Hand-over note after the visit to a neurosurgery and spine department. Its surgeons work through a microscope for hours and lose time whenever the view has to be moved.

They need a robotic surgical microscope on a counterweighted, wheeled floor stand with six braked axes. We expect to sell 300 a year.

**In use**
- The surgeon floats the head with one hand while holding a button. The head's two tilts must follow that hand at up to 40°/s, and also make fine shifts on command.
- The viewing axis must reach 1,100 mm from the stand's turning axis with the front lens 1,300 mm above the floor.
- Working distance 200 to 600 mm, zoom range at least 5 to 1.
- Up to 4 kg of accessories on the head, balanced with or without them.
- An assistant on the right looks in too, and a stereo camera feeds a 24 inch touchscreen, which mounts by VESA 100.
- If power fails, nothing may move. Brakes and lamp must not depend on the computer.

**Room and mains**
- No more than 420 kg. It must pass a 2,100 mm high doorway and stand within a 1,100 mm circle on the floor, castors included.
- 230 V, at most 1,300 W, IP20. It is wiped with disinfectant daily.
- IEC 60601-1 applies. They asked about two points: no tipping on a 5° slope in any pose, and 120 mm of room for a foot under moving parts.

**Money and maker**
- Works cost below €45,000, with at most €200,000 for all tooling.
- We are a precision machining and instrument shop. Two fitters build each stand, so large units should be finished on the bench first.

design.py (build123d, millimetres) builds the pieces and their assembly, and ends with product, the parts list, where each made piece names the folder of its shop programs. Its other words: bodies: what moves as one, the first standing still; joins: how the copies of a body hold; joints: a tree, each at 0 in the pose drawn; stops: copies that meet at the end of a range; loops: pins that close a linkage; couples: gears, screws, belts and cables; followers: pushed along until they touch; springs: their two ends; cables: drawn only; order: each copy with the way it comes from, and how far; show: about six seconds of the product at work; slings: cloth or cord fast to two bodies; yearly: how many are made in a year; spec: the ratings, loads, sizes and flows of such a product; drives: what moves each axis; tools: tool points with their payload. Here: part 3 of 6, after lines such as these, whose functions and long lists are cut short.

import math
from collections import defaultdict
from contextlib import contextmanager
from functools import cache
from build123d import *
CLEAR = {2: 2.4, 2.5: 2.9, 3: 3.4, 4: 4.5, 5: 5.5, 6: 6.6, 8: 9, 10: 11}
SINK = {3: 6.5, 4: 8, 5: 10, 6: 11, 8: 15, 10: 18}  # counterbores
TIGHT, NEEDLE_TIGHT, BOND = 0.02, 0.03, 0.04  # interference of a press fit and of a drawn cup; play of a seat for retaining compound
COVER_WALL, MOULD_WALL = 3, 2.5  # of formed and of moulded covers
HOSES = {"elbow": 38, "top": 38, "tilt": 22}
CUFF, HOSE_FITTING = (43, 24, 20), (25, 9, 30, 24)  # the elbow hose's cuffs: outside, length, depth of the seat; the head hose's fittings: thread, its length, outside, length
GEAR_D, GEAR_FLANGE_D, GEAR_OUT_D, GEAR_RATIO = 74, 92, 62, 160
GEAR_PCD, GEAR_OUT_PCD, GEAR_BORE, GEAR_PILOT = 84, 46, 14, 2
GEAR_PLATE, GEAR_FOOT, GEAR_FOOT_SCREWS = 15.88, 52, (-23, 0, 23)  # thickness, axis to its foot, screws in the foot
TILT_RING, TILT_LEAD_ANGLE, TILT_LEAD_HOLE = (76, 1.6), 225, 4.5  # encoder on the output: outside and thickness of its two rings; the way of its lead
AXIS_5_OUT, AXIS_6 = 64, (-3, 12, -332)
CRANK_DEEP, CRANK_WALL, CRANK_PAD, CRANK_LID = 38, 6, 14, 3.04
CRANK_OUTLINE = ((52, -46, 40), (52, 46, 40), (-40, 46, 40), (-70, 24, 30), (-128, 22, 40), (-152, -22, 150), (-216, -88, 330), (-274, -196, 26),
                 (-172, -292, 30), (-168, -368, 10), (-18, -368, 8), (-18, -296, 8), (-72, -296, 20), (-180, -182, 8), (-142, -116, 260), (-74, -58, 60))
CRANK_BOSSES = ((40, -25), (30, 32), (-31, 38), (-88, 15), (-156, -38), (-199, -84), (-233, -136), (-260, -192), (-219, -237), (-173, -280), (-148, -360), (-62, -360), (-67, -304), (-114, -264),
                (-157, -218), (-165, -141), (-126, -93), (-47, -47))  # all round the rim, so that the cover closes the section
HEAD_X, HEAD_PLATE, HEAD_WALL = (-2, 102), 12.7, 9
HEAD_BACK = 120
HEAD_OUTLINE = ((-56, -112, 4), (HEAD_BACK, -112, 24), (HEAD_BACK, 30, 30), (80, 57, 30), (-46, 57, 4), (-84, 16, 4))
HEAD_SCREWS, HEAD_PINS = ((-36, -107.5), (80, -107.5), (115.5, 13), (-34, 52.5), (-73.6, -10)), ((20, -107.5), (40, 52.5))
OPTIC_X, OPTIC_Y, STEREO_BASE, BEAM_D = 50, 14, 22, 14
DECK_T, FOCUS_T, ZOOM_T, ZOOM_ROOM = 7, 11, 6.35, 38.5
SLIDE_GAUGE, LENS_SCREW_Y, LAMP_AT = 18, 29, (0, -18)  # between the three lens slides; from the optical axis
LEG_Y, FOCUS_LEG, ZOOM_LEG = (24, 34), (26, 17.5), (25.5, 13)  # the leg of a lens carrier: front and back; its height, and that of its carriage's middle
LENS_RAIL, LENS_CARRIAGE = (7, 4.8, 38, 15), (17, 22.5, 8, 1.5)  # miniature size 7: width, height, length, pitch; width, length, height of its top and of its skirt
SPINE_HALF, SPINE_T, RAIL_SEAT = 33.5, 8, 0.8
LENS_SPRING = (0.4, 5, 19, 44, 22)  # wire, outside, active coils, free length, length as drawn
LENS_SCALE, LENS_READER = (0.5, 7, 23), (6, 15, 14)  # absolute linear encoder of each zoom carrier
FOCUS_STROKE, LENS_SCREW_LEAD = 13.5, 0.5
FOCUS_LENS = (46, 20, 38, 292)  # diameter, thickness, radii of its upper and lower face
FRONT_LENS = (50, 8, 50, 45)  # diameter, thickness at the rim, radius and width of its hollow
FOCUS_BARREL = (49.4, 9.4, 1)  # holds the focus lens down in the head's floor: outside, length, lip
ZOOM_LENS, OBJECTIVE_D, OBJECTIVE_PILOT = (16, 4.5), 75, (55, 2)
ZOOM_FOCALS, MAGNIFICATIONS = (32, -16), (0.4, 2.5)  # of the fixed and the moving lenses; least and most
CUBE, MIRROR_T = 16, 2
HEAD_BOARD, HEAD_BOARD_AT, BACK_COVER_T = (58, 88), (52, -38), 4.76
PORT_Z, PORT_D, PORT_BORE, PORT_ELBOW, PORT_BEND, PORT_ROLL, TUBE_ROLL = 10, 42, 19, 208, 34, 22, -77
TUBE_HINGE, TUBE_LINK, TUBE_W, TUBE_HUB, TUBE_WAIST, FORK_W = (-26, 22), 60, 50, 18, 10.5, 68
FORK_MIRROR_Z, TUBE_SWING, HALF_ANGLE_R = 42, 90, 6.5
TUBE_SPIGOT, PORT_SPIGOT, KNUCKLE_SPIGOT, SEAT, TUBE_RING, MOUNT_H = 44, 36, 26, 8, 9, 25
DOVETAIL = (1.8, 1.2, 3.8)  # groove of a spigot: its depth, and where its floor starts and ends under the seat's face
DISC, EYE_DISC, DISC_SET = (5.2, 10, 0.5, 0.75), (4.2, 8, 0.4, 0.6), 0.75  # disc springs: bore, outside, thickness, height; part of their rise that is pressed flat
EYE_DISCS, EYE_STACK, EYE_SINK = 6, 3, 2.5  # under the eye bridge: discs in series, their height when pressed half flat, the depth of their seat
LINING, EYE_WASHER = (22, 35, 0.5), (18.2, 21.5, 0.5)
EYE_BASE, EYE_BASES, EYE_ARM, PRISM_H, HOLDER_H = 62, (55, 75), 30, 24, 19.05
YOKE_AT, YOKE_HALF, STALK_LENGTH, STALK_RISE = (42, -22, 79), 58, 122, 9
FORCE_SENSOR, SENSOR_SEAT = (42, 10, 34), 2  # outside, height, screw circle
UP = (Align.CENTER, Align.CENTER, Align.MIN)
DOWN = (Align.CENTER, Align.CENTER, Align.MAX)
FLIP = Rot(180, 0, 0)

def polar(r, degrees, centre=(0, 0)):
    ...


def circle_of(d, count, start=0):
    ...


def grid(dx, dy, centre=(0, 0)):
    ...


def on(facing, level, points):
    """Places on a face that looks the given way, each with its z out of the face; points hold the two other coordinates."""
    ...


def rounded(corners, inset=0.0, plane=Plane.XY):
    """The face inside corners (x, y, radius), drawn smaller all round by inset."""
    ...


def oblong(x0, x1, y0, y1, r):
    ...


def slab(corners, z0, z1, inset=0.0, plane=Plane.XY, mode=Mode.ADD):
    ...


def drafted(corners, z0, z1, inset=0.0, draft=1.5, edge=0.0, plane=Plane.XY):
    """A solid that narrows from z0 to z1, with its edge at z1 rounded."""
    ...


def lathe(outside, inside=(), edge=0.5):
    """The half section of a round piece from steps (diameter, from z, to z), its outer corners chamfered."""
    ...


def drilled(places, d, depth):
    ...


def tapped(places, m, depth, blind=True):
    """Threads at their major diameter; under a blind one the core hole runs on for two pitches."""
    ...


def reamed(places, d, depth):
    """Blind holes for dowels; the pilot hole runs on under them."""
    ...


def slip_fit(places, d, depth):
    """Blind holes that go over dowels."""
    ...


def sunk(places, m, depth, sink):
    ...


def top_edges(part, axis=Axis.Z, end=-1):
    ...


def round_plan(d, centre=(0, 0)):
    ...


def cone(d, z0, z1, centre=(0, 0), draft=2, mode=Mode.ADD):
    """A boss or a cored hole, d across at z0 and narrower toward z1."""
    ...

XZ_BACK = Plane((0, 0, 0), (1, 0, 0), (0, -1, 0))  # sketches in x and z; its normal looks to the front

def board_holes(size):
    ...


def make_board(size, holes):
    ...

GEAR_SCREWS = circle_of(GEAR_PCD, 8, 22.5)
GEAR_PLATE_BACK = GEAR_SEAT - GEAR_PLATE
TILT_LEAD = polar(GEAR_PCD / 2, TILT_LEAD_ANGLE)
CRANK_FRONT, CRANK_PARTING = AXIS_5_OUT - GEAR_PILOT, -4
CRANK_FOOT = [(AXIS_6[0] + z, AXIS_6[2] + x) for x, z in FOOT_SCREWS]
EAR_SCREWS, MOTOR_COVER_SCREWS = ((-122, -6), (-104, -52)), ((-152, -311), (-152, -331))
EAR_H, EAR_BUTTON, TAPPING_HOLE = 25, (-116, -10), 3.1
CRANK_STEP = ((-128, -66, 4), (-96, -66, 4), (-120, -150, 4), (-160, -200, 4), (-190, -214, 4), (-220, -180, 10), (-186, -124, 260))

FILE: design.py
@cache
def crank_casting(stock):
    pad = lambda corners: add(drafted(corners, -CRANK_WALL, -CRANK_PAD, draft=3))
    with BuildPart() as crank:
        add(drafted(CRANK_OUTLINE, CRANK_PARTING, -CRANK_DEEP - stock))
        add(drafted(CRANK_OUTLINE, CRANK_PARTING, 0, edge=3))
        add(drafted(CRANK_OUTLINE, -CRANK_DEEP - 3, -CRANK_WALL - 1, inset=CRANK_WALL, draft=2, edge=3), mode=Mode.SUBTRACT)
        add(drafted(CRANK_STEP, 1, -2, draft=20), mode=Mode.SUBTRACT)
        pad(round_plan(66))
        pad(oblong(-48, -21, -365, -299, 4))
        for centre in CRANK_BOSSES:
            cone(13, -CRANK_WALL, -CRANK_DEEP - stock, centre)
    return crank.part


@cache
def make_cranked_arm():
    back = lambda points: on("-z", -CRANK_PAD, points)
    with BuildPart() as crank:
        add(crank_casting(0))
        drilled(on("+z", 0, [(0, 0)]), GEAR_OUT_D + 0.04, GEAR_PILOT)
        slab(oblong(CRANK_FOOT[0][0] - GEAR_PLATE / 2 - 0.1, 0, -380, -285, 0), -GEAR_PILOT, 1, mode=Mode.SUBTRACT)  # seat of the gear plate
        sunk(back(circle_of(GEAR_OUT_PCD, 6) + CRANK_FOOT), 5, CRANK_PAD, 1)
        drilled(on("+z", 0, EAR_SCREWS + MOTOR_COVER_SCREWS), CLEAR[4], CRANK_PAD)
        drilled(on("+z", 0, [(-134, AXIS_6[2])]), 16, CRANK_PAD)  # to the drive of axis 6
        tapped(on("-z", -CRANK_DEEP, CRANK_BOSSES), 4, 10)
    return crank.part


CRANK_HOSES = ((8, 0), (-84, -332))
CRANK_WAY = ((-50, 16), (-104, -52), (-172, -104), (-218, -190), (-122, -296))  # of the harness


@cache
def make_crank_cover():
    with BuildPart() as cover:
        slab(CRANK_OUTLINE, 0, CRANK_LID, inset=1.2)
        drilled(on("+z", CRANK_LID, CRANK_BOSSES), CLEAR[4], CRANK_LID)
        for centre, d in zip(CRANK_HOSES, (HOSES["tilt"], HOSE_FITTING[0])):
            drilled(on("+z", CRANK_LID, [centre]), d + 0.5, CRANK_LID)
    return cover.part


def ear_skin(wall):
    outline = ((-142, -64, 8), (-62, -64, 4), (-84, -30, 60), (-88, 18, 4), (-130, 18, 34), (-147, -22, 60))
    with BuildPart() as skin:
        add(drafted(outline, 0, EAR_H - wall, wall, 1, 0 if wall else 2.5))
        if not wall:
            with Locations((*EAR_BUTTON, EAR_H)):
                Cylinder(9, 1.2, align=UP)
    return skin.part


@cache
def make_crank_ear():
    with BuildPart() as ear:
        add(ear_skin(0))
        add(ear_skin(MOULD_WALL), mode=Mode.SUBTRACT)
        for centre in EAR_SCREWS:
            cone(7.8, EAR_H - 1, 0, centre, draft=1)
            cone(TAPPING_HOLE, 10, EAR_H - MOULD_WALL, centre, draft=1.5, mode=Mode.SUBTRACT)
        drilled(on("-z", 0, EAR_SCREWS), TAPPING_HOLE, 10)
    return ear.part


MOTOR_COVER_LONG, MOTOR_COVER_FLOOR = 113, 4.4
INSERT = (5.6, 4.2, 8, 1)  # M4: hole, length, flange and its height
MOTOR_COVER_PLACE = Pos(-62.3, AXIS_6[2], 0) * Rot(0, -90.9, 0)  # its drafted underside lies on the arm
MOTOR_COVER_HOLES = [MOTOR_COVER_PLACE.inverse() * place for place in on("-z", 0, MOTOR_COVER_SCREWS)]


def motor_skin(wall, floor=0.0):
    """The cover of the drive of axis 6, from its mouth on z = 0; x is away from the cranked arm."""
    sections = []
    for z, edge in ((0, 0), (MOTOR_COVER_LONG - 3 - wall / 2, 0), (MOTOR_COVER_LONG - wall, 3 - wall / 2)):
        rise = z * math.tan(math.radians(0.9))
        low, high, half = rise + floor - wall, 89.5 - rise - edge, 36.5 - 2 * rise - edge
        sections.append(rounded(((low, -half, 1), (high, -half, 8), (high, half, 8), (low, half, 1)), wall, Plane.XY.offset(z)).outer_wire())
    return Solid.make_loft(sections, ruled=True)


@cache
def motor_moulding():
    with BuildPart() as cover:
        add(motor_skin(0))
        add(motor_skin(MOULD_WALL, MOTOR_COVER_FLOOR), mode=Mode.SUBTRACT)
        slab(((-33.4, -1, 0), (33.4, -1, 0), (30.6, 82, 4), (-30.6, 82, 4)), -1, 8, plane=Plane.YZ, mode=Mode.SUBTRACT)  # leaves a floor for the screws
    return cover.part


@cache
def make_motor_cover():
    with BuildPart() as cover:
        add(motor_moulding())
        drilled(MOTOR_COVER_HOLES, INSERT[0], MOTOR_COVER_FLOOR + 1)
    return cover.part


@cache
def make_threaded_insert():
    hole, long, flange, high = INSERT
    with BuildPart() as insert:
        revolve(lathe([(hole + 0.1, -long, 0), (flange, 0, high)], [(4, -long, high)], edge=0.2), Axis.Z)
    return insert.part


DRUM_SCREWS = [GEAR_SCREWS[k] for k in (3, 4, 0, 7)]

DRUM_END = -56.5
DRUM_PINS = [Pos(*p, DRUM_END) * Cone(SINK[3] / 2 + 0.15, SINK[3] / 2 - 0.05, GEAR_PLATE_BACK - DRUM_END - 3, align=UP) for p in DRUM_SCREWS]


def drum_skin(wall):
    r, flat = 54.5, GEAR_FOOT - GEAR_PILOT - 0.3
    return drafted(((-r, -r, r - 1), (r, -r, r - 1), (r, flat, 46), (-r, flat, 46)), -0.8 - GEAR_PILOT, DRUM_END + wall, wall, 0.8, 7 - wall)


@cache
def make_gear_drum():
    """Covers the gear of axis 6; in the drive's coordinates."""
    with BuildPart() as drum:
        add(drum_skin(0))
        add(drum_skin(MOULD_WALL), mode=Mode.SUBTRACT)
        for centre in DRUM_SCREWS:
            cone(9.2, DRUM_END + 1, GEAR_PLATE_BACK, centre, draft=1)
        drilled(on("-z", DRUM_END, [(0, 0)]), GEAR_D + 0.2, MOULD_WALL)
        drilled(on("-z", DRUM_END, [TILT_LEAD]), TILT_LEAD_HOLE, MOULD_WALL)
        add(DRUM_PINS, mode=Mode.SUBTRACT)
        drilled(on("+z", GEAR_PLATE_BACK, DRUM_SCREWS), CLEAR[3], 3)
        slab(((-32, GEAR_PLATE_BACK - 0.5, 1), (32, GEAR_PLATE_BACK - 0.5, 1), (33, 0, 0), (-33, 0, 0)), -60, -30, plane=XZ_BACK, mode=Mode.SUBTRACT)  # for the gear plate's foot
    return drum.part


# ================================================================ Head
HEAD_IN = (HEAD_X[0] + HEAD_PLATE, HEAD_X[1] - HEAD_WALL)
HEAD_LOW, HEAD_TOP = HEAD_OUTLINE[0][1], HEAD_OUTLINE[3][1]
HEAD_FLOOR = HEAD_LOW + HEAD_WALL
DECKS = (HEAD_FLOOR + FOCUS_T + FOCUS_STROKE, HEAD_FLOOR + FOCUS_T + FOCUS_STROKE + DECK_T + ZOOM_ROOM)  # their undersides
DECK_TOP = DECKS[1] + DECK_T
DECK_SCREWS, DECK_PIN = (-30, 34), -10
OBJECTIVE_SCREWS = circle_of(64, 3, 90)
YOKE_SCREWS, FORCE_SCREWS = grid(28, 16), circle_of(FORCE_SENSOR[2], 4)
KNOBS, KNOB_BUSH = {"Zoom knob": ((38, 42), 20), "Light knob": ((-30, 41), 12), "Focus knob": ((-32, -20), 12)}, (7, 0.75)
CAMERA_AT = (70, PORT_Z - CUBE)
CAMERA_SCREWS = [(CAMERA_AT[0] + y, CAMERA_AT[1]) for y in (-10, 10)]
SENSOR_AT, SOCKET_AT = (20, -88), (24, -24)
HEAD_HOSE = (84, -84)
HEAD_WINDOW = oblong(*(middle + side * (size / 2 + 2.5) for middle, size in zip(HEAD_BOARD_AT, HEAD_BOARD) for side in (-1, 1)), 4)  # the board goes in through it
BACK_SCREWS = grid(74, 84, HEAD_BOARD_AT)
EYES = [(x * STEREO_BASE / 2, 0) for x in (-1, 1)]


def head_face(a, b, along=0.5):
    """A place on the housing's face from corner a up to corner b, with its z out of the face and its y upward."""
    a, b = (Vector(OPTIC_X, *HEAD_OUTLINE[k][:2]) for k in (a, b))
    return Location(Plane(a + (b - a) * along, (1, 0, 0), Vector(1, 0, 0).cross(b - a)))


MOUNT_PLACE, FRONT_PLACE = head_face(5, 4), head_face(0, 5, 0)
MOUNT_SCREWS, FRONT_SCREWS = ((0, -16), (0, 16)), ((-24, 17), (24, 17))
PORT_PLACE = on("+x", HEAD_X[1], [(OPTIC_Y, PORT_Z)])[0]
PORT_SCREWS = ((-23.5, 0), (23.5, 0))
FORCE_PLACE = Pos(*YOKE_AT[:2], HEAD_TOP - SENSOR_SEAT)


def around(place, points, z=0):
    return [place * Pos(*p, z) for p in points]


@cache
def make_head_housing():
    right = lambda points: on("+x", HEAD_X[1], points)
    room = [(y, z, max(r, HEAD_WALL + 11)) for y, z, r in HEAD_OUTLINE]
    with BuildPart() as housing:
        slab(HEAD_OUTLINE, HEAD_IN[0], HEAD_X[1], plane=Plane.YZ)
        fillet(top_edges(housing, Axis.X), 3)
        slab(room, *HEAD_IN, inset=HEAD_WALL, plane=Plane.YZ, mode=Mode.SUBTRACT)
        tapped(on("-x", HEAD_IN[0], HEAD_SCREWS), 4, 10)
        reamed(on("-x", HEAD_IN[0], HEAD_PINS), 4, 10)
        sunk(right([(OPTIC_Y + y, z + DECK_T / 2) for y in DECK_SCREWS for z in DECKS] + CAMERA_SCREWS), 3, HEAD_WALL, 4)
        drilled(right([(OPTIC_Y + DECK_PIN, z + DECK_T / 2) for z in DECKS]), 3 + TIGHT, HEAD_WALL)
        drilled([PORT_PLACE], PORT_BORE, HEAD_WALL)
        tapped(around(PORT_PLACE, PORT_SCREWS), 3, HEAD_WALL, blind=False)
        tapped(right([place for place, _ in KNOBS.values()]), KNOB_BUSH[0], HEAD_WALL, blind=False)  # M7 x 0.75
        tapped(right([SENSOR_AT, SOCKET_AT]), 8, HEAD_WALL, blind=False)  # M8 x 1, IEC 61076-2-104
        drilled(on("-z", HEAD_LOW, [(OPTIC_X, OPTIC_Y)]), FRONT_LENS[0] + 0.5, HEAD_WALL)
        drilled(on("-z", HEAD_LOW, [(OPTIC_X, OPTIC_Y)]), OBJECTIVE_PILOT[0] + TIGHT, OBJECTIVE_PILOT[1] + 0.2)
        tapped(on("-z", HEAD_LOW, [(OPTIC_X + x, OPTIC_Y + y) for x, y in OBJECTIVE_SCREWS]), 3, HEAD_WALL, blind=False)
        drilled(on("+z", HEAD_TOP, [YOKE_AT[:2]]), FORCE_SENSOR[0] + BOND, SENSOR_SEAT)
        tapped(around(FORCE_PLACE, FORCE_SCREWS), 3, HEAD_WALL + 3, blind=False)
        drilled([FORCE_PLACE], 9, HEAD_WALL + 3)
        drilled(around(MOUNT_PLACE, EYES), BEAM_D + 2, HEAD_WALL + 2)
        tapped(around(MOUNT_PLACE, MOUNT_SCREWS), 4, HEAD_WALL + 2, blind=False)
        tapped(around(FRONT_PLACE, FRONT_SCREWS), 3, 7)
        slab(HEAD_WINDOW, -HEAD_BACK, HEAD_WALL + 2 - HEAD_BACK, plane=XZ_BACK, mode=Mode.SUBTRACT)
        tapped(on("+y", HEAD_BACK, BACK_SCREWS), 3, 6)
    return housing.part


@cache
def make_head_side_plate():
    with BuildPart() as plate:
        slab(HEAD_OUTLINE, HEAD_X[0], HEAD_IN[0], plane=Plane.YZ)
        fillet(top_edges(plate, Axis.X, 0), 3)
        drilled(on("-x", HEAD_X[0], [(0, 0)]), GEAR_OUT_D + 0.04, GEAR_PILOT)
        sunk(on("+x", HEAD_IN[0], circle_of(GEAR_OUT_PCD, 6)), 5, HEAD_PLATE, 4.7)
        drilled(on("+x", HEAD_IN[0], HEAD_SCREWS), CLEAR[4], HEAD_PLATE)
        slip_fit(on("+x", HEAD_IN[0], HEAD_PINS), 4, 7)
        tapped(on("+x", HEAD_IN[0], [HEAD_HOSE]), HOSE_FITTING[0], HEAD_PLATE, blind=False)  # M25 x 1.5
    return plate.part


@cache
def make_head_back_cover():
    """Comes off with the head board on it, so that every lead is plugged in outside the head."""
    screws = [(x - HEAD_BOARD_AT[0], z - HEAD_BOARD_AT[1]) for x, z in BACK_SCREWS]
    with BuildPart() as cover:
        slab(oblong(-41, 41, -49.5, 49.5, 5), 0, BACK_COVER_T)
        drilled(on("+z", BACK_COVER_T, screws), CLEAR[3], BACK_COVER_T)
        tapped(on("+z", BACK_COVER_T, board_holes(HEAD_BOARD)), 3, BACK_COVER_T, blind=False)
    return cover.part


def make_head_board():
    return make_board(HEAD_BOARD, tuple(board_holes(HEAD_BOARD)))


# ---- Optics, from the optical axis
# Both stereo channels share the objective, whose focus stroke covers 200 to 625 of working distance, with room at both ends. Above it the light is parallel: through the zoom, past two like cubes
# in each channel, which feed the camera and the assistant's port, and over two mirrors into the main tube.
# Each lens carrier rides on a preloaded ball carriage, with its screw and a spring against backlash right over it. Variator and compensator follow their law by an absolute scale each.
LENS_LIP, DECK_SEAT, LENS_NUT = 1.5, 5.7, (7, 6)  # under a lens in its carrier; depth of a lens's seat in a deck; outside and length
ZOOM_STROKE, ZOOM_FLOOR = ZOOM_ROOM - ZOOM_LEG[0], DECKS[0] + DECK_T
LAMP_SCREWS = [(x, LAMP_AT[1] - 2) for x in (-14, 14)]
SLIDES = {"focus": 0, "zoom": -SLIDE_GAUGE, "compensator": SLIDE_GAUGE}
RAIL_Y = LEG_Y[1] + LENS_CARRIAGE[2]
SPINE_Y = (RAIL_Y - RAIL_SEAT, RAIL_Y - RAIL_SEAT + SPINE_T)
ZOOM_MIDDLE = ZOOM_FLOOR + ZOOM_ROOM / 2
LENS_RAILS = [on("-y", RAIL_Y, [(x, ZOOM_MIDDLE if x else HEAD_FLOOR + FOCUS_LEG[1] + FOCUS_STROKE / 2)])[0] for x in SLIDES.values()]
LENS_RAIL_HOLES, LENS_CARRIAGE_HOLES = [(0, k * LENS_RAIL[3]) for k in (-1, 0, 1)], grid(12, 8)
READER_X, READER_HOLES = SLIDE_GAUGE + LENS_CARRIAGE[0] / 2 + LENS_SCALE[0] + 0.4 + LENS_READER[0] / 2, ((0, -4), (0, 4))
LOW_DECK_SCREWS, LOW_DECK_PINS = ([(side * x, DECKS[0] + DECK_T / 2) for side in (-1, 1)] for x in (30, 24.5))
TOP_DECK_SCREWS, TOP_DECK_PINS = ([(side * x, sum(SPINE_Y) / 2) for side in (-1, 1)] for x in (29.5, 9))


def zoom_lifts(magnification):
    """How far variator and compensator stand off their own decks when the four lenses leave the light parallel; the head board drives them by this law."""
    (fixed, moving), middle, seat = ZOOM_FOCALS, LENS_LIP + ZOOM_LENS[1] / 2, DECK_SEAT - ZOOM_LENS[1] / 2
    span = ZOOM_ROOM + 2 * seat - 2 * fixed
    between = (span + math.sqrt(span**2 - 8 * moving * span + 4 * moving**2 * (2 + magnification + 1 / magnification))) / 2
    pair = moving**2 / (2 * moving - between)
    lift = fixed + pair * (1 + 1 / magnification - between / moving) - seat - middle
    return round(lift, 2), round(ZOOM_ROOM - lift - between - 2 * middle, 2)


def stepper_holes(centre):
    return [(centre[0], centre[1] + y) for y in (-11, 11)]


def mirror_place(source, point, target):
    """A mirror at a point turns the light from source to target; each is a y and a z. The place's z looks at the light."""
    source, point, target = (Vector(0, *p) for p in (source, point, target))
    return Location(Plane(point, (1, 0, 0), (source - point).normalized() + (target - point).normalized()))


def corner(place, y, z, r=0):
    """A point of a place, as a corner of an outline in y and z."""
    point = (place * Pos(0, y, z)).position
    return point.Y, point.Z, r


@cache
def make_optics_spine():
    """Stands behind the lenses, with a groove for each rail; both decks are dowelled to it."""
    front, back = SPINE_Y
    with BuildPart() as spine:
        slab(oblong(-SPINE_HALF, SPINE_HALF, front, back, 0), HEAD_FLOOR + 1, DECKS[1])
        for x in SLIDES.values():
            slab(oblong(x - LENS_RAIL[0] / 2 - TIGHT, x + LENS_RAIL[0] / 2 + TIGHT, front, RAIL_Y, 0), HEAD_FLOOR, DECKS[1], mode=Mode.SUBTRACT)
        tapped([place for rail in LENS_RAILS for place in around(rail, LENS_RAIL_HOLES)], 2, SPINE_T, blind=False)
        drilled(on("+y", back, [(side * READER_X, ZOOM_MIDDLE + z) for side in (-1, 1) for _, z in READER_HOLES]), CLEAR[2], SPINE_T)
        drilled(on("+y", back, LOW_DECK_SCREWS), CLEAR[3], SPINE_T)
        drilled(on("+y", back, LOW_DECK_PINS), 3 + TIGHT, SPINE_T)
        tapped(on("+z", DECKS[1], TOP_DECK_SCREWS), 3, 7)
        reamed(on("+z", DECKS[1], TOP_DECK_PINS), 3, 6)
    return spine.part


DECK_RIGHT = HEAD_IN[1] - OPTIC_X


def deck_plate(outline, seats):
    """What both decks have: the seats of a lens for each channel, open toward the zoom, and the screws and dowel of the housing's wall."""
    slab(outline, 0, DECK_T)
    drilled(seats, BEAM_D, DECK_T)
    drilled(seats, ZOOM_LENS[0] + 0.1, DECK_SEAT)
    tapped(on("+z", DECK_T, LAMP_SCREWS), 3, DECK_T, blind=False)
    tapped(on("+x", DECK_RIGHT, [(y, DECK_T / 2) for y in DECK_SCREWS]), 3, 8)
    reamed(on("+x", DECK_RIGHT, [(DECK_PIN, DECK_T / 2)]), 3, 6)


@cache
def make_optics_deck():
    screws = [(x, LENS_SCREW_Y) for x in SLIDES.values()]
    face = lambda points: on("+z", DECK_T, points)
    with BuildPart() as deck:
        deck_plate(oblong(-SPINE_HALF, DECK_RIGHT, -38, SPINE_Y[1], 3), on("-z", 0, EYES))
        drilled(face(screws), 8, DECK_T)
        tapped(face([hole for screw in screws for hole in stepper_holes(screw)]), 2, DECK_T, blind=False)
        drilled(face(TOP_DECK_SCREWS), CLEAR[3], DECK_T)
        drilled(face(TOP_DECK_PINS), 3 + TIGHT, DECK_T)
    return deck.part


@cache
def make_lower_deck():
    """Carries the illuminator; the focus carrier's leg rises through its notch."""
    back, half, front = SPINE_Y[0], LENS_CARRIAGE[0] / 2 + 1.5, LEG_Y[0] - 4
    edge = lambda points: on("+y", back, [(x, DECK_T / 2) for x, _ in points])
    with BuildPart() as deck:
        deck_plate(((-SPINE_HALF, -38, 3), (DECK_RIGHT, -38, 3), (DECK_RIGHT, back, 3), (half, back, 0), (half, front, 3.5), (-half, front, 3.5), (-half, back, 0), (-SPINE_HALF, back, 1)), on("+z", DECK_T, EYES))
        drilled(on("+z", DECK_T, [LAMP_AT]), 8, DECK_T)
        tapped(edge(LOW_DECK_SCREWS), 3, 9)
        reamed(edge(LOW_DECK_PINS), 3, 6)
    return deck.part


def carriage_face(x, leg):
    """Where a carrier's leg lies on its carriage; z looks to the front."""
    return on("-y", LEG_Y[1], [(x, leg[1])])[0]


def carrier_leg(x, leg):
    """The leg that is screwed to the carriage; the lead screw's nut is pressed into its bore."""
    half, deep = LENS_CARRIAGE[0] / 2, LEG_Y[1] - LEG_Y[0]
    slab(oblong(x - half, x + half, *LEG_Y, 0), 0, leg[0])
    drilled(on("+z", leg[0], [(x, LENS_SCREW_Y)]), LENS_NUT[0] - TIGHT, leg[0])
    drilled(around(carriage_face(x, leg), LENS_CARRIAGE_HOLES, deep), CLEAR[2], deep)


@cache
def make_focus_carrier():
    (outside, long, lip), half, d = FOCUS_BARREL, LENS_CARRIAGE[0] / 2, FOCUS_LENS[0]
    with BuildPart() as plate:
        slab(((-27, -27, 26.5), (27, -27, 26.5), (27, 16, 20), (half, LEG_Y[1], 0), (-half, LEG_Y[1], 0), (-27, 16, 20)), 0, FOCUS_T)
        Cylinder(outside / 2, long, align=DOWN)
        carrier_leg(0, FOCUS_LEG)
        drilled(on("+z", FOCUS_T, [(0, 0)]), d - 2, FOCUS_T + long)
        drilled(on("+z", FOCUS_T, [(0, 0)]), d + 0.1, FOCUS_T + long - lip)
    return plate.part


@cache
def make_zoom_carrier():
    """Holds a lens of each channel; the compensator's is turned over."""
    x, half, r = SLIDES["zoom"], LENS_CARRIAGE[0] / 2, ZOOM_LENS[0] / 2 + 2.5
    end = STEREO_BASE / 2 + r
    with BuildPart() as plate:
        slab(((end, -r, r - 1), (end, r, r - 1), (x + half, r, 7), (x + half, LEG_Y[1], 0), (x - half, LEG_Y[1], 0), (x - half, -r, r)), 0, ZOOM_T)
        carrier_leg(x, ZOOM_LEG)
        drilled(on("+z", ZOOM_T, EYES), ZOOM_LENS[0] - 2, ZOOM_T)
        drilled(on("+z", ZOOM_T, EYES), ZOOM_LENS[0] + 0.1, ZOOM_T - LENS_LIP)
    return plate.part


def rail_section(play):
    half, high = LENS_RAIL[0] / 2 + play, LENS_RAIL[1] + play
    side = ((half, 0), (half, 2.4), (half - 0.6, 3), (half - 0.6, 3.4), (half, 4), (half, high))
    return [(hand * x, z, 0) for hand in (1, -1) for x, z in side[::hand]]


@cache
def make_lens_rail():
    """Runs along y, and stands on z = 0."""
    _, high, long, _ = LENS_RAIL
    with BuildPart() as rail:
        slab(rail_section(0), -long / 2, long / 2, plane=XZ_BACK)
        drilled(on("+z", high, LENS_RAIL_HOLES), CLEAR[2], high)
        drilled(on("+z", high, LENS_RAIL_HOLES), 4.2, 2.3)
    return rail.part


@cache
def make_lens_carriage():
    wide, long, high, skirt = LENS_CARRIAGE
    with BuildPart() as carriage:
        slab(oblong(-wide / 2, wide / 2, -long / 2, long / 2, 1), skirt, high)
        slab(rail_section(0.02), -long, long, plane=XZ_BACK, mode=Mode.SUBTRACT)
        drilled(on("+z", high, LENS_CARRIAGE_HOLES), 2, 2.5)
    return carriage.part


@cache
def make_lens_spring():
    wire, outside, *_, long = LENS_SPRING
    with BuildPart() as spring:
        revolve(lathe([(outside, 0, long)], [(outside - 2 * wire, 0, long)], edge=0), Axis.Z)
    return spring.part


@cache
def make_lens_reader():
    wide, deep, high = LENS_READER
    with BuildPart() as reader:
        slab(oblong(-wide / 2, wide / 2, -high / 2, high / 2, 1), 0, deep)
        drilled(on("-z", 0, READER_HOLES), 2, 5)
    return reader.part


def sag(radius, d):
    return radius - math.sqrt(radius**2 - d**2 / 4)


@cache
def make_focus_lens():
    """A cemented crown and flint; the flint's edge lies on z = 0."""
    d, thick, upper, lower = FOCUS_LENS
    low = -sag(lower, d)
    rim = (d / 2, low + thick - sag(upper, d))
    with BuildPart() as lens:
        with BuildSketch(Plane.XZ):
            with BuildLine():
                RadiusArc((0, low), (d / 2, 0), -lower)
                Line((d / 2, 0), rim)
                RadiusArc(rim, (0, low + thick), -upper)
                Line((0, low + thick), (0, low))
            make_face()
        revolve(axis=Axis.Z)
    return lens.part


@cache
def make_front_lens():
    d, thick, radius, hollow = FRONT_LENS
    with BuildPart() as lens:
        with BuildSketch(Plane.XZ):
            with BuildLine():
                Polyline((hollow / 2, 0), (d / 2, 0), (d / 2, thick), (0, thick), (0, sag(radius, hollow)))
                RadiusArc((0, sag(radius, hollow)), (hollow / 2, 0), radius)
            make_face()
        revolve(axis=Axis.Z)
    return lens.part


# The roof mirror sends the light down to the floor mirror on z = 0, which lies on the main tube's axis
MOUNT_AT, MOUNT_WAY = Pos(-OPTIC_X, -OPTIC_Y, 0) * MOUNT_PLACE, Plane(MOUNT_PLACE).z_dir
FLOOR_AT = corner(MOUNT_AT, 0, -MOUNT_AT.position.Z / MOUNT_WAY.Z)[:2]
ROOF_AT = (0, FLOOR_AT[0] * MOUNT_WAY.Z / MOUNT_WAY.Y)
ROOF_MIRROR, FLOOR_MIRROR = mirror_place((0, 0), ROOF_AT, FLOOR_AT), Pos(0, *FLOOR_AT)
HEAD_MIRROR, FORK_MIRROR, HINGE_MIRROR = (38, 21), (38, 16), (36, 28)
CUBE_SEAT = CAMERA_AT[1] - CUBE / 2


@cache
def make_mirror_bracket():
    front, half = FLOOR_AT[0] - HEAD_MIRROR[1] / 2, HEAD_MIRROR[0] / 2
    foot = ((front, -MIRROR_T, 0), (front, -9, 0), (-36, DECK_TOP, 0), (10, DECK_TOP, 0))
    roof = [corner(ROOF_MIRROR, y, z) for y, z in ((-9, -MIRROR_T), (-9, -6), (9, -6), (9, -MIRROR_T))]
    with BuildPart() as bracket:
        slab((*foot, (10, CUBE_SEAT, 0), (-30, CUBE_SEAT, 6.5), (-30, -MIRROR_T, 0)), -half - 1, half + 2, plane=Plane.YZ)
        slab(roof, -half - 1, half + 2, plane=Plane.YZ)
        slab((*foot, *roof[1:3]), -half - 7, -half - 1, plane=Plane.YZ)
        drilled(on("+z", CUBE_SEAT, EYES), BEAM_D, CUBE_SEAT - DECK_TOP)
        drilled(on("+z", CUBE_SEAT, LAMP_SCREWS), CLEAR[3], CUBE_SEAT - DECK_TOP)
    return bracket.part


@cache
def make_mirror(size):
    """Its face lies on z = 0."""
    with BuildPart() as mirror:
        Box(*size, MIRROR_T, align=DOWN)
    return mirror.part


@cache
def make_lens(d, thick, hollow=False):
    rim, middle = (thick, 0.6 * thick) if hollow else (0.7 * thick, thick)
    with BuildPart() as lens:
        revolve(rounded(((0, 0, 0), (d / 2, 0, 0), (d / 2, rim, 0), (d / 4, middle, d / 2), (0, middle, 0)), plane=Plane.XZ), Axis.Z)
    return lens.part


@cache
def make_block(wide, deep, high):
    with BuildPart() as block:
        Box(wide, deep, high, align=UP)
    return block.part


@cache
def make_lens_stepper():
    with BuildPart() as motor:
        slab(oblong(-3.5, 3.5, -14, 14, 3), 0, 1.5)
        Cylinder(7.5, 12, align=UP)
        drilled(on("+z", 1.5, stepper_holes((0, 0))), CLEAR[2], 1.5)
        drilled(on("-z", 0, [(0, 0)]), 3.06, 10.1)
    return motor.part


@cache
def make_lens_screw(length):
    with BuildPart() as screw:
        revolve(lathe([(3, -length, 10)], edge=0.3), Axis.Z)
    return screw.part


@cache
def make_illuminator():
    """Condenser and fold mirror at the end of the light guide; its window looks down at the origin."""
    with BuildPart() as lamp:
        slab(oblong(-10, 10, -18, 6, 2), 0, 24)
        slab(oblong(-18, 18, -8, 4, 2), 0, 3)
        drilled(on("-z", 0, [(0, 0)]), 8, 2)
        drilled(on("+z", 3, [(x, y - LAMP_AT[1]) for x, y in LAMP_SCREWS]), CLEAR[3], 3)
    return lamp.part


@cache
def make_stereo_camera():
    """Hangs on the right wall, x = 0, and looks to the front."""
    with BuildPart() as camera:
        slab(oblong(-62, 0, -15, 15, 3), -14, 14)
        with Locations(*on("-y", -15, [(OPTIC_X - HEAD_IN[1] + x, 0) for x, _ in EYES])):
            Cylinder(7, 12, align=UP)
        drilled(on("+x", 0, [(y - CAMERA_AT[0], 0) for y, _ in CAMERA_SCREWS]), 3, 8)
    return camera.part


OBJECTIVE_CLAMP = on("+x", OBJECTIVE_D / 2, [(0, 12.5)])[0]  # holds the cover glass of a sterile drape


@cache
def make_objective_ring():
    pilot, deep = OBJECTIVE_PILOT
    with BuildPart() as ring:
        revolve(lathe([(pilot - TIGHT, -deep, 0), (OBJECTIVE_D, 0, 16)], [(FRONT_LENS[0] + 0.1, -deep, 9), (FRONT_LENS[0] - 3, 9, 16)], edge=0.5), Axis.Z)
        sunk(on("+z", 16, [(x, -y) for x, y in OBJECTIVE_SCREWS]), 3, 16, 6)
        tapped([OBJECTIVE_CLAMP], 4, 15, blind=False)
    return ring.part


@cache
def make_force_sensor():
    outside, high, _ = FORCE_SENSOR
    with BuildPart() as sensor:
        revolve(lathe([(outside, 0, high)], [(8, 0, high)]), Axis.Z)
        sunk(on("+z", high, FORCE_SCREWS), 3, high, 6)
        drilled(on("+z", high, YOKE_SCREWS), 4, 8)
    return sensor.part


# ---- Front of the head: x across, y up the face, z out of it
FRONT_T, SHIELD_STEP = 12, 96
FRONT_LENGTH = math.dist(HEAD_OUTLINE[0][:2], HEAD_OUTLINE[5][:2])
SHIELD_TONGUE = ((-36, 110, 0), (-30, 62, 90), (-16, 33, 16), (16, 33, 16), (30, 62, 90), (36, 110, 0))


FRONT_HALF = HEAD_X[1] - OPTIC_X
FRONT_PINS = [Pos(*p, 4) * Cone(SINK[3] / 2 - 0.1, SINK[3] / 2 + 0.1, FRONT_T - 4, align=UP) for p in FRONT_SCREWS]


def front_skin(wall):
    """The head's front cover with the recess for the shield's tongue, or the room under it."""
    outline = ((4 - FRONT_HALF, 0, 9), (FRONT_HALF - 4, 0, 9), (FRONT_HALF, SHIELD_STEP, 9), (-FRONT_HALF, SHIELD_STEP, 9))
    recess = ((-1 if wall else 3, -0.3), (FRONT_T - 5, -0.5), (FRONT_T + 0.5, -6))  # z, inset
    with BuildPart() as skin:
        add(drafted(outline, 0, FRONT_T - wall, wall, 24, 0 if wall else 2))
        loft([rounded(SHIELD_TONGUE, inset - wall, Plane.XY.offset(z)) for z, inset in recess], ruled=True, mode=Mode.SUBTRACT)
    return skin.part


@cache
def make_head_front():
    with BuildPart() as cover:
        add(front_skin(0))
        add(front_skin(MOULD_WALL), mode=Mode.SUBTRACT)
        for centre in FRONT_SCREWS:
            cone(10, FRONT_T - 1, 0, centre, draft=1)
        add(FRONT_PINS, mode=Mode.SUBTRACT)
        drilled(on("+z", 4, FRONT_SCREWS), CLEAR[3], 4)
    return cover.part


def shield_skin(wall):
    with BuildPart() as skin:
        add(drafted(oblong(-FRONT_HALF, FRONT_HALF, SHIELD_STEP + 0.3, FRONT_LENGTH + 16, 9), 0, FRONT_T - 2 - wall, wall, 24, 0 if wall else 2))
        add(drafted(SHIELD_TONGUE, 0, FRONT_T - 2.5 - wall, wall, 1))
    return skin.part


@cache
def make_head_shield():
    with BuildPart() as shield:
        add(shield_skin(0))
        add(shield_skin(MOULD_WALL), mode=Mode.SUBTRACT)
        slab(oblong(-40, 40, 0, SHIELD_STEP + 0.3, 0), 0, 3, mode=Mode.SUBTRACT)  # the tongue lies on the front cover
        with Locations(FRONT_PLACE.inverse() * MOUNT_PLACE):
            Cylinder(35, 120, mode=Mode.SUBTRACT)
    return shield.part


# ---- Dovetails; z is the way that the light goes
# Cone-pointed screws bear on the sloping flank of a groove in each spigot: they draw it onto its seat, and keep it caught when they are slack
CONE_DEEP, CONE_Z, SWIVEL_SLACK = DOVETAIL[0] - 0.3, 0.2 - DOVETAIL[2], 0.08
CLAMP_STUD, CLAMP_ANGLES, PORT_ANGLES, KNUCKLE_ANGLES = 14.5, (40, 160, 280), (80, 200, 320), (60, 180, 300)
TUBE_SCREWS, TUBE_PIN = ((0, -14), (0, 14)), (11, 13)


def dovetail(place, d):
    """Cuts the groove in a spigot that goes down from a seat's face."""
    r, (deep, start, end) = d / 2, DOVETAIL
    revolve(place * rounded(((r + 1, -start, 0), (r - deep, -start, 0), (r - deep, -end, 0), (r + 1, -end - deep - 1, 0)), plane=Plane.XZ), Axis(place), mode=Mode.SUBTRACT)


def cone_points(face, d, angles):
    """Where the screws of a seat have their points; z runs outward."""
    return [face * Rot(0, 0, angle) * on("+x", d / 2 - CONE_DEEP, [(0, CONE_Z)])[0] for angle in angles]


def seat_threads(face, d, outside, angles):
    long = (outside - d) / 2 + CONE_DEEP
    tapped([point * Pos(0, 0, long) for point in cone_points(face, d, angles)], 4, long, blind=False)


MOUNT_D, MOUNT_FLOOR = 68, MOUNT_H - SEAT - 0.5


@cache
def make_tube_mount():
    r, seat = MOUNT_D / 2, TUBE_SPIGOT / 2 + TIGHT
    with BuildPart() as mount:
        revolve(rounded(((0, 0, 0), (28, 0, 0), (r, 12, 6), (r, MOUNT_H, 1), (seat + 0.5, MOUNT_H, 0), (seat, MOUNT_H - 0.5, 0), (seat, MOUNT_FLOOR, 0), (0, MOUNT_FLOOR, 0)), plane=Plane.XZ), Axis.Z)
        drilled(on("+z", MOUNT_FLOOR, EYES), BEAM_D + 2, MOUNT_FLOOR)
        sunk(on("+z", MOUNT_FLOOR, MOUNT_SCREWS), 4, MOUNT_FLOOR, MOUNT_FLOOR - 12)
        reamed(on("+z", MOUNT_FLOOR, [TUBE_PIN]), 3, 8)
        seat_threads(Pos(0, 0, MOUNT_H), TUBE_SPIGOT, MOUNT_D, CLAMP_ANGLES)
    return mount.part


def tube_foot(d):
    """The ring under a tube's lower fork, with its dovetail."""
    revolve(lathe([(TUBE_SPIGOT - TIGHT, -SEAT, 0), (d, 0, TUBE_RING)]), Axis.Z)
    dovetail(Pos(), TUBE_SPIGOT)
    drilled(on("+z", TUBE_RING, EYES), BEAM_D + 1, SEAT + TUBE_RING)
    sunk(on("-z", -SEAT, TUBE_SCREWS), 4, SEAT + TUBE_RING, SEAT - 1)


@cache
def make_tube_ring():
    with BuildPart() as ring:
        tube_foot(63)
        drilled(on("-z", -SEAT, [TUBE_PIN]), 3.1, 5)
    return ring.part


@cache
def make_assistant_ring():
    with BuildPart() as ring:
        tube_foot(STUB_D)
    return ring.part


# ---- Assistant's port: a relay with two Pechan prisms, a mirror in the knuckle, and two prisms that share the beam between the eyes
# The port swivels in its flange and the binocular in the stub, in anodised seats with damping grease; a thumb screw clamps each
PORT_FLANGE, KNUCKLE_R, KNUCKLE_FLAT, PORT_STUB, STUB_D = (56, 14), 24, 12, 40, 52
PORT_TUBE = PORT_ELBOW - KNUCKLE_FLAT - HEAD_X[1] - PORT_FLANGE[1] - TUBE_RING
SLEEVE_D, SLEEVE_Z, SLEEVE_RING = 27, (-16.8, 16), (24, 1.5, -12)  # the turning prism's sleeve: outside, its ends along the tube; its O-ring's bore, cord and place
PORT_OPTICS = {"Relay lens": (-16, 55), "Erecting prism": (-4, 30)}  # along the tube: in the sleeve, and fixed
IMAGE_PIN, IMAGE_SLOT = on("+x", PORT_D / 2 + 2, [(0, -TUBE_RING / 2)])[0], 4.9  # the pin from the ring to the sleeve, and the width of its slot
IMAGE_WINDOW = oblong(-PORT_D / 2 - 4, PORT_D / 2 + 4, -(TUBE_RING + IMAGE_SLOT) / 2, (IMAGE_SLOT - TUBE_RING) / 2, IMAGE_SLOT / 2)
KNUCKLE_IN, KNUCKLE_OUT = FLIP * Pos(0, 0, KNUCKLE_FLAT), Rot(0, PORT_BEND, 0) * Pos(0, 0, KNUCKLE_FLAT)
KNUCKLE_MIRROR = Rot(0, 90 + PORT_BEND / 2, 0)


@cache
def make_port_ring():
    with BuildPart() as ring:
        revolve(lathe([(PORT_D + 4, 0.2 - TUBE_RING, 0)], [(PORT_D + 0.2, 0.2 - TUBE_RING, 0)], edge=0.4), Axis.Z)
        drilled([IMAGE_PIN], 4 - TIGHT, 4)
    return ring.part


@cache
def make_prism_sleeve():
    (start, end), (bore, cord, z), d = SLEEVE_Z, SLEEVE_RING, SLEEVE_D - 0.04
    with BuildPart() as sleeve:
        revolve(lathe([(d, start, z - 1), (bore + 0.5, z - 1, z + 1), (d, z + 1, end)], [(PORT_BORE, start, end)], edge=0.3), Axis.Z)
        drilled([IMAGE_PIN], 4 - TIGHT, PORT_D / 2)
    return sleeve.part


@cache
def make_o_ring(bore, cord):
    with BuildPart() as ring:
        Torus((bore + cord) / 2, cord / 2)
    return ring.part


@cache
def make_port_flange():
    outside, high = PORT_FLANGE
    with BuildPart() as flange:
        revolve(lathe([(outside, 0, high)], [(PORT_BORE, 0, high - SEAT - 1), (PORT_SPIGOT + 0.04, high - SEAT - 1, high)], edge=0.8), Axis.Z)
        sunk(on("+z", high, PORT_SCREWS), 3, high, 5)
        seat_threads(Pos(0, 0, high), PORT_SPIGOT, outside, PORT_ANGLES)
    return flange.part


@cache
def make_port_tube():
    start, end = -TUBE_RING - SEAT, PORT_TUBE + SEAT - 0.5
    with BuildPart() as tube:
        revolve(lathe([(PORT_SPIGOT - TIGHT, start, -TUBE_RING), (PORT_D, -TUBE_RING, 26), (PORT_D - 1.6, 26, 27.5), (PORT_D, 27.5, PORT_TUBE), (KNUCKLE_SPIGOT - TIGHT, PORT_TUBE, end)],
                      [(SLEEVE_D + TIGHT, start, SLEEVE_Z[1] + 0.5), (PORT_BORE, SLEEVE_Z[1] + 0.5, end)], edge=0.3), Axis.Z)
        slab(IMAGE_WINDOW, -2, PORT_D, plane=Plane.YZ, mode=Mode.SUBTRACT)
        dovetail(Pos(0, 0, -TUBE_RING), PORT_SPIGOT)
        dovetail(Pos(0, 0, PORT_TUBE) * FLIP, KNUCKLE_SPIGOT)
    return tube.part


@cache
def make_port_knuckle():
    with BuildPart() as knuckle:
        Sphere(KNUCKLE_R)
        for mouth in (KNUCKLE_IN, KNUCKLE_OUT):
            split(bisect_by=Plane(mouth), keep=Keep.BOTTOM)
            drilled([mouth], KNUCKLE_SPIGOT + 0.04, SEAT - 0.2)
            drilled([mouth], PORT_BORE, KNUCKLE_FLAT + 3)
            seat_threads(mouth, KNUCKLE_SPIGOT, 2 * KNUCKLE_R, KNUCKLE_ANGLES)
        drilled([KNUCKLE_MIRROR * FLIP * Pos(0, 0, KNUCKLE_R)], 6 - TIGHT, KNUCKLE_R)  # for the mirror's post
    return knuckle.part


@cache
def make_knuckle_mirror():
    with BuildPart() as mirror:
        with BuildSketch():
            Ellipse(23, 7.5)
        extrude(amount=-MIRROR_T)
    return mirror.part


@cache
def make_port_stub():
    start, head, floor = 0.5 - SEAT, PORT_STUB - 19, PORT_STUB - SEAT - 0.5
    with BuildPart() as stub:
        revolve(lathe([(KNUCKLE_SPIGOT - TIGHT, start, 0), (PORT_D, 0, 10), (PORT_D - 1.6, 10, 11.5), (PORT_D, 11.5, head), (STUB_D, head, PORT_STUB)],
                      [(PORT_BORE, start, floor - 8), (34, floor - 8, floor), (TUBE_SPIGOT + 0.04, floor, PORT_STUB)], edge=0.4), Axis.Z)
        dovetail(Pos(), KNUCKLE_SPIGOT)
        seat_threads(Pos(0, 0, PORT_STUB), TUBE_SPIGOT, STUB_D, CLAMP_ANGLES)
    return stub.part


@cache
def make_pupil_prism():
    """Shifts one half of the beam out to a channel, at +x; its exit lies on z = 0."""
    shift = STEREO_BASE / 2 - BEAM_D / 4
    with BuildPart() as prism:
        slab(((0.05, -BEAM_D / 2, 0), (shift, -BEAM_D / 2, 0), (shift + BEAM_D / 2, 0, 0), (BEAM_D / 2, 0, 0)), -9, 9, plane=XZ_BACK)
    return prism.part


# ---- Folding tubes: a link between two like forks. Both channels enter a fork along z, and its fixed mirror sends them to the hinge
# The mirror on the hinge turns by half the fold: its carrier pivots on the circle that the link's pin runs on, and the pin slides in its slot
HINGE = Pos(0, *TUBE_HINGE)
FORK_MIRROR_PLACE = mirror_place((0, 0), (0, FORK_MIRROR_Z), TUBE_HINGE)
FORK_ROOF, FORK_FLOOR, FORK_WALL, FORK_SINK = (-7, 55), 8, 12, 3
FORK_OUTLINE = ((22, 0, 0), (22, 40, 20), (8, FORK_ROOF[1], 6), (*FORK_ROOF, 0), (-49, 38, 20), (-49, 0, 14))
FORK_IN = (-TUBE_W / 2 - 0.1, TUBE_W / 2 + LINING[2] + 0.03)
CHEEK_SCREWS, CHEEK_PINS = ((17, 8), (14.5, 40.5), (-41, 6.3)), ((17, 24), (1, 49.5))
LINK_IN, HUB_BORE, JOURNAL_END, EYE_BORE = 19.8, 31, -18.2, 18


def fold_toward(point):
    return math.degrees(math.atan2(TUBE_HINGE[0] - point[0], point[1] - TUBE_HINGE[1]))


def mirror_tilt(fold):
    return (fold + fold_toward((0, FORK_MIRROR_Z))) / 2


LEAST_FOLD = fold_toward(FORK_ROOF) + math.degrees(math.asin(TUBE_WAIST / math.dist(FORK_ROOF, TUBE_HINGE)))  # the link meets the fork's roof
MIDDLE_FOLD, MOST_FOLD = LEAST_FOLD + TUBE_SWING / 2, LEAST_FOLD + TUBE_SWING
CARRIER_PIVOT = corner(HINGE * Rot(mirror_tilt(MIDDLE_FOLD), 0, 0), 0, -HALF_ANGLE_R)[:2]
LINK_PIN = corner(Rot(mirror_tilt(MIDDLE_FOLD) - MIDDLE_FOLD, 0, 0), 0, HALF_ANGLE_R)[:2]
LINK_ENDS = (Pos(), Pos(0, 0, TUBE_LINK) * FLIP)
CARRIER_MIRROR = Pos(0, 2.5, HALF_ANGLE_R - 0.25)
CARRIER_EAR = (HINGE_MIRROR[0] / 2, LINK_IN - 0.3)
MIRROR_SPRING, SPRING_HOLE = (0.5, 5.5, 4, 5.2), (1, 3)  # wire, outside, length, radius of its legs; diameter and depth of their holes
CARRIER_END = JOURNAL_END + MIRROR_SPRING[2] + 0.4
CHEEK_LEG = corner(Pos(0, *CARRIER_PIVOT) * Rot(mirror_tilt(MIDDLE_FOLD), 0, 0), 0, -MIRROR_SPRING[3])[:2]

CARRIER_SLOT = oblong(-2.015, 2.015, 2 * HALF_ANGLE_R - 3.3, 2 * HALF_ANGLE_R + 2.3, 2.015)


@cache
def make_tube_fork():
    seat, open_link, hub = Plane(FORK_MIRROR_PLACE).offset(-MIRROR_T), HINGE * Rot(MOST_FOLD, 0, 0), TUBE_HUB + 0.3
    on_seat = lambda y, r: (y, seat.origin.Z - (y - seat.origin.Y) * seat.z_dir.Y / seat.z_dir.Z, r)
    lip = [corner(open_link, *point) for point in ((-TUBE_WAIST, 60), (-TUBE_WAIST, hub), polar(hub - 0.05, 147))]  # the link's other stop
    with BuildPart() as fork:
        slab(FORK_OUTLINE, FORK_IN[0], FORK_W / 2, plane=Plane.YZ)
        fillet(top_edges(fork, Axis.X), 2)
        slab(((FORK_WALL, FORK_FLOOR, 6.5), on_seat(FORK_WALL, 6.5), on_seat(FORK_ROOF[0], 0), (FORK_ROOF[0], 70, 0), *lip, (TUBE_HINGE[0], FORK_FLOOR, 0)), *FORK_IN, plane=Plane.YZ, mode=Mode.SUBTRACT)
        drilled(on("-x", FORK_IN[0], [TUBE_HINGE]), 2 * hub, FORK_IN[1] - FORK_IN[0])
        drilled(on("+x", FORK_W / 2, [TUBE_HINGE]), DISC[0] - 0.1, FORK_W / 2)
        drilled(on("+x", FORK_W / 2, [TUBE_HINGE]), DISC[1] + 0.5, FORK_SINK)
        tapped(on("-x", FORK_IN[0], CHEEK_SCREWS), 3, 8)
        reamed(on("-x", FORK_IN[0], CHEEK_PINS), 3, 7)
        drilled(on("-z", 0, EYES), EYE_BORE + TIGHT, FORK_FLOOR + 3)
        tapped(on("-z", 0, TUBE_SCREWS[:1]), 4, FORK_FLOOR + 3, blind=False)
        tapped(on("-z", 0, TUBE_SCREWS[1:]), 4, 7)
    return fork.part


@cache
def make_fork_cheek():
    """Closes the fork, and carries the link and the mirror's carrier."""
    thick = FORK_IN[0] + FORK_W / 2
    with BuildPart() as cheek:
        slab(FORK_OUTLINE, -FORK_W / 2, FORK_IN[0], plane=Plane.YZ)
        fillet(top_edges(cheek, Axis.X, 0), 2)
        slab(round_plan(HUB_BORE - 0.1, TUBE_HINGE), FORK_IN[0], JOURNAL_END, plane=Plane.YZ)
        sunk(on("-x", -FORK_W / 2, CHEEK_SCREWS), 3, thick, 3.5)
        slip_fit(on("+x", FORK_IN[0], CHEEK_PINS), 3, 5.5)
        reamed(on("+x", JOURNAL_END, [CARRIER_PIVOT]), 4, 10)
        drilled(on("+x", JOURNAL_END, [CHEEK_LEG]), *SPRING_HOLE)
    return cheek.part


LINK_WINDOW, WINDOW_FLOOR = oblong(-LINK_IN, LINK_IN, -25, 26, 3.3), -8


@cache
def make_tube_link():
    half = TUBE_W / 2
    with BuildPart() as link:
        with BuildSketch(Plane.YZ) as side:
            Rectangle(2 * TUBE_WAIST, TUBE_LINK, align=(Align.CENTER, Align.MIN))
            with Locations((0, 0), (0, TUBE_LINK)):
                Circle(TUBE_HUB)
            fillet([v for v in side.vertices() if abs(abs(v.X) - TUBE_WAIST) < 0.01], 6.5)
        extrude(amount=half, both=True)
        for end in LINK_ENDS:
            drilled([end * p for p in on("-x", -half, [(0, 0)])], HUB_BORE, half + LINK_IN)
            slab(LINK_WINDOW, -TUBE_HUB - 1, -WINDOW_FLOOR, plane=Plane(end * Location(XZ_BACK)), mode=Mode.SUBTRACT)
            tapped([end * p for p in on("+x", half, [(0, 0)])], 5, half - LINK_IN, blind=False)
            drilled([end * p for p in on("+x", half, [LINK_PIN])], 4 - TIGHT, half - LINK_IN)
        drilled(on("+z", TUBE_LINK, EYES), BEAM_D + 1, TUBE_LINK)
    return link.part


@cache
def carrier_blank():
    seat, top = CARRIER_MIRROR.position.Z - MIRROR_T, 2 * HALF_ANGLE_R + 4.5
    block = ((-4.5, seat, 0), (-4.5, -4, 2), (7.5, -4, 3), (7.5, seat, 0))
    with BuildPart() as blank:
        slab(block, CARRIER_END, CARRIER_EAR[0], plane=Plane.YZ)
        slab((*block, (4.5, top, 3), (-4.5, top, 3)), *CARRIER_EAR, plane=Plane.YZ)
        drilled(on("+x", CARRIER_EAR[1], [(0, 0)]), 4.03, sum(CARRIER_EAR))
        drilled(on("-x", CARRIER_END, [(MIRROR_SPRING[3], 0)]), *SPRING_HOLE)
    return blank.part


@cache
def make_mirror_carrier():
    with BuildPart() as holder:
        add(carrier_blank())
        slab(CARRIER_SLOT, *CARRIER_EAR, plane=Plane.YZ, mode=Mode.SUBTRACT)
    return holder.part


def spring_legs(fold):
    """Where the legs of a mirror's spring leave its coil, for the cheek and for the carrier: z along the leg, y away from the pivot."""
    turns = (mirror_tilt(MIDDLE_FOLD) - mirror_tilt(fold) - 90 - 3.5, 3.5)  # each bears on the far flank of its hole
    return [Rot(turn, 0, 0) * on(facing, x, [(MIRROR_SPRING[3], 0)])[0] for turn, facing, x in zip(turns, ("-x", "+x"), (JOURNAL_END + 0.5, CARRIER_END - 0.5))]


@cache
def make_mirror_spring(fold):
    """Keeps the carrier on one flank of its pivot and of the link's pin, so that the mirror has no play; it is drawn as it sits."""
    wire, outside, long, arm = MIRROR_SPRING
    with BuildPart() as spring:
        with Locations(*on("+x", JOURNAL_END + 0.2, [(0, 0)])):
            Cylinder(outside / 2, long, align=UP)
            Cylinder(outside / 2 - wire, long, align=UP, mode=Mode.SUBTRACT)
        for leg in spring_legs(fold):
            with BuildLine() as path:
                FilletPolyline(*((leg * Pos(point)).position for point in ((0, outside / 2 - wire / 2 - arm, 0), (0, 0, 0), (0, 0, SPRING_HOLE[1]))), radius=0.45)
            with BuildSketch(Plane(path.wire() @ 0, z_dir=path.wire() % 0)):
                Circle(wire / 2)
            sweep(path=path.wire())
    return spring.part


@cache
def make_hinge_bellows(fold):
    """Keeps dust and stray light out between the fork's roof and the link; it is drawn as it sits."""
    link, half, pleats = HINGE * Rot(fold, 0, 0), TUBE_W / 2 - 0.2, 8
    thick = 1.5 if fold > 0 else 4.5  # nearly shut, its pleats lie on each other
    ends = [[(FORK_ROOF[0], FORK_ROOF[1] - down, 0), corner(link, TUBE_WAIST, 34 - down)] for down in (2, 2 + thick)]
    start, end = (fold_toward(point) for point in ends[0])
    folds = lambda r: [corner(HINGE * Rot(start + (end - start) * k / pleats, 0, 0), 0, r - 3.5 * (k % 2)) for k in range(1, pleats)]
    outer, inner = (ends[0][0], *folds(36.5), ends[0][1]), (ends[1][0], *(folds(36.5 - thick) if fold > 0 else ()), ends[1][1])
    with BuildPart() as bellows:
        slab((*outer, *inner[::-1]), -half, half, plane=Plane.YZ)
        for x in (-half, half - 0.5):
            slab((*outer, corner(link, TUBE_WAIST, TUBE_HUB + 0.5), (FORK_ROOF[0], FORK_ROOF[1] - 7, 0)), x, x + 0.5, plane=Plane.YZ)
    return bellows.part


# ---- Oculars: each swings about its channel to set the spacing of the eyes; drawn for the right one, its eyepiece along y
EYE_TURN, *EYE_TURNS = (math.degrees(math.asin((base - STEREO_BASE) / 2 / EYE_ARM)) for base in (EYE_BASE, *EYE_BASES))
EYE_AT, EYE_SCREWS, EYE_KNOB = (0, EYE_ARM), ((20, 34), (-12.3, 14.5)), 25.5
OCULAR_PLAN = ((-7, -10.5, 10.4), (9, -10.5, 6), (26.5, 7, 10), (26.5, 52, 22), (-33, 52, 22))
PRISM_PLAN, PRISM_FLOOR = ((-8, -8, 8), (8, -8, 3), (24, 8, 3), (24, 22, 3), (8, 38, 3), (-8, 38, 8)), 5
HOLDER_STEP, HOLDER_LOW, BRIDGE_T = 8, 10, 6.35  # the bridge lies over the low part of the holders, and their steps stop on its edges
EYE_LOCK = Pos(*EYE_AT, HOLDER_H / 2) * Rot(0, 0, EYE_TURN) * on("+x", EYE_KNOB, [(0, 0)])[0]
BRIDGE_Z = EYE_WASHER[2] + PRISM_H + HOLDER_LOW - EYE_SINK + EYE_STACK
EYE_DISC_H = EYE_STACK / EYE_DISCS + 0.02  # as drawn, the stack stands a little into the bridge
BRIDGE_SCREW = [(x, -y) for x, y in TUBE_SCREWS[1:]]


@cache
def make_right_prism_housing():
    with BuildPart() as housing:
        slab(OCULAR_PLAN, 0, PRISM_H)
        slab(round_plan(EYE_BORE - TIGHT), 1 - FORK_FLOOR, 0)
        slab(PRISM_PLAN, PRISM_FLOOR, PRISM_H, inset=-0.2, mode=Mode.SUBTRACT)
        drilled(on("+z", PRISM_FLOOR, [(0, 0)]), BEAM_D + 1, PRISM_FLOOR + FORK_FLOOR)
        tapped(on("+z", PRISM_H, EYE_SCREWS), 3, 7)
    return housing.part


@cache
def make_left_prism_housing():
    return make_right_prism_housing().mirror(Plane.YZ)


@cache
def make_right_eye_prism():
    """A Porro prism of the second kind: it sets the picture upright, and shifts it to the eyepiece."""
    with BuildPart() as prism:
        slab(PRISM_PLAN, 0, CUBE)
    return prism.part


@cache
def make_left_eye_prism():
    return make_right_eye_prism().mirror(Plane.YZ)


@cache
def make_right_eyepiece_holder():
    with BuildPart() as holder:
        slab(OCULAR_PLAN, 0, HOLDER_H)
        slab(oblong(-40, 40, -20, HOLDER_STEP, 0), HOLDER_LOW, HOLDER_H, mode=Mode.SUBTRACT)
        drilled(on("+z", HOLDER_H, [EYE_AT]), 30 + TIGHT, HOLDER_H)  # 30 mm eyepiece barrel
        sunk(on("+z", HOLDER_H, EYE_SCREWS), 3, HOLDER_H, 4)
        drilled(on("+z", HOLDER_LOW, [(0, 0)]), 4 - TIGHT, HOLDER_LOW)
        drilled(on("+z", HOLDER_LOW, [(0, 0)]), EYE_DISC[1] + 0.5, EYE_SINK)
        tapped([EYE_LOCK], 4, EYE_KNOB - 14, blind=False)
    return holder.part


@cache
def make_left_eyepiece_holder():
    return make_right_eyepiece_holder().mirror(Plane.YZ)


@cache
def make_eye_bridge():
    """Presses both oculars onto their washers through a stack of disc springs each, which has 0.6 of travel either way, so that they stay as they are set."""
    narrow, wide = EYE_TURNS
    turned = lambda turn, x: (Pos(*EYES[1]) * Rot(0, 0, -turn) * Pos(x, HOLDER_STEP, 0)).position
    edge = (turned(wide, 10), turned(narrow, HOLDER_STEP * math.tan(math.radians(wide - narrow) / 2)), turned(narrow, -9))
    half = ((8, -20, 4), *((p.X, p.Y, r) for p, r in zip(edge, (1, HOLDER_STEP + 2, 1))))
    with BuildPart() as bridge:
        slab((*half, *((-x, y, r) for x, y, r in half[::-1])), BRIDGE_Z, BRIDGE_Z + BRIDGE_T)
        slab(oblong(-3.8, 3.8, -20, -10.2, 2), 0, BRIDGE_Z)
        drilled(on("+z", BRIDGE_Z + BRIDGE_T, EYES), 4.03, BRIDGE_T)
        drilled(on("+z", BRIDGE_Z + BRIDGE_T, BRIDGE_SCREW), CLEAR[4], BRIDGE_Z + BRIDGE_T)
        drilled(on("+z", BRIDGE_Z + BRIDGE_T, BRIDGE_SCREW), SINK[4], 2)
    return bridge.part


@cache
def make_eyepiece():
    with BuildPart() as eyepiece:
        revolve(rounded(((0, -16, 0), (11, -16, 0), (11, -18, 0), (15, -18, 0.5), (15, 0, 0), (22, 0, 1), (22, 19, 1.5), (18, 20, 0), (18, 24, 0), (19.5, 24, 0), (19.5, 26, 0), (18, 26, 0), (20.5, 33, 0.5),
                         (17, 33, 0), (13, 24, 0), (0, 24, 0)), plane=Plane.XZ), Axis.Z)
    return eyepiece.part


@cache
def make_knob(d, high, stud, long, bore=0, point=0):
    """A fluted knob that stands 1 above z = 0, on a stud or with a bore."""
    with BuildPart() as knob:
        revolve(rounded(((0, 1, 0), (d / 2, 1, 0), (d / 2, high, 1.5), (0, high, 0)), plane=Plane.XZ), Axis.Z)
        with Locations((0, 0, 4)), PolarLocations(d / 2 + 0.4, 12):
            Cylinder(0.9, high, align=UP, mode=Mode.SUBTRACT)
        if stud:
            with Locations((0, 0, 1)):
                Cylinder(stud / 2, long + 1, align=DOWN)
        if point:
            chamfer(top_edges(knob, end=0), point)
        if bore:
            drilled(on("-z", 1, [(0, 0)]), bore, 8)
    return knob.part


@cache
def make_knob_encoder():
    with BuildPart() as encoder:
        revolve(lathe([(KNOB_BUSH[0], -HEAD_WALL + 1, 0), (11, 0, 0.9), (4, 0.9, 8.9)], edge=0.3), Axis.Z)
    return encoder.part


@cache
def make_focus_sensor():
    with BuildPart() as sensor:
        slab(oblong(-10, 10, -16, 16, 3), 0, 26)
        Cylinder(4, HEAD_WALL - 1, align=DOWN)
        with Locations(*on("+x", 10, [(0, 14)])):
            Cylinder(3, 4, align=UP)
            with Locations((0, 0, 4)):
                Cylinder(6, 9, align=UP)
    return sensor.part


@cache
def make_sensor_plug():
    with BuildPart() as plug:
        revolve(lathe([(8, 1 - HEAD_WALL, 0), (11, 0, 5), (9, 5, 16), (6, 16, 24)]), Axis.Z)
    return plug.part
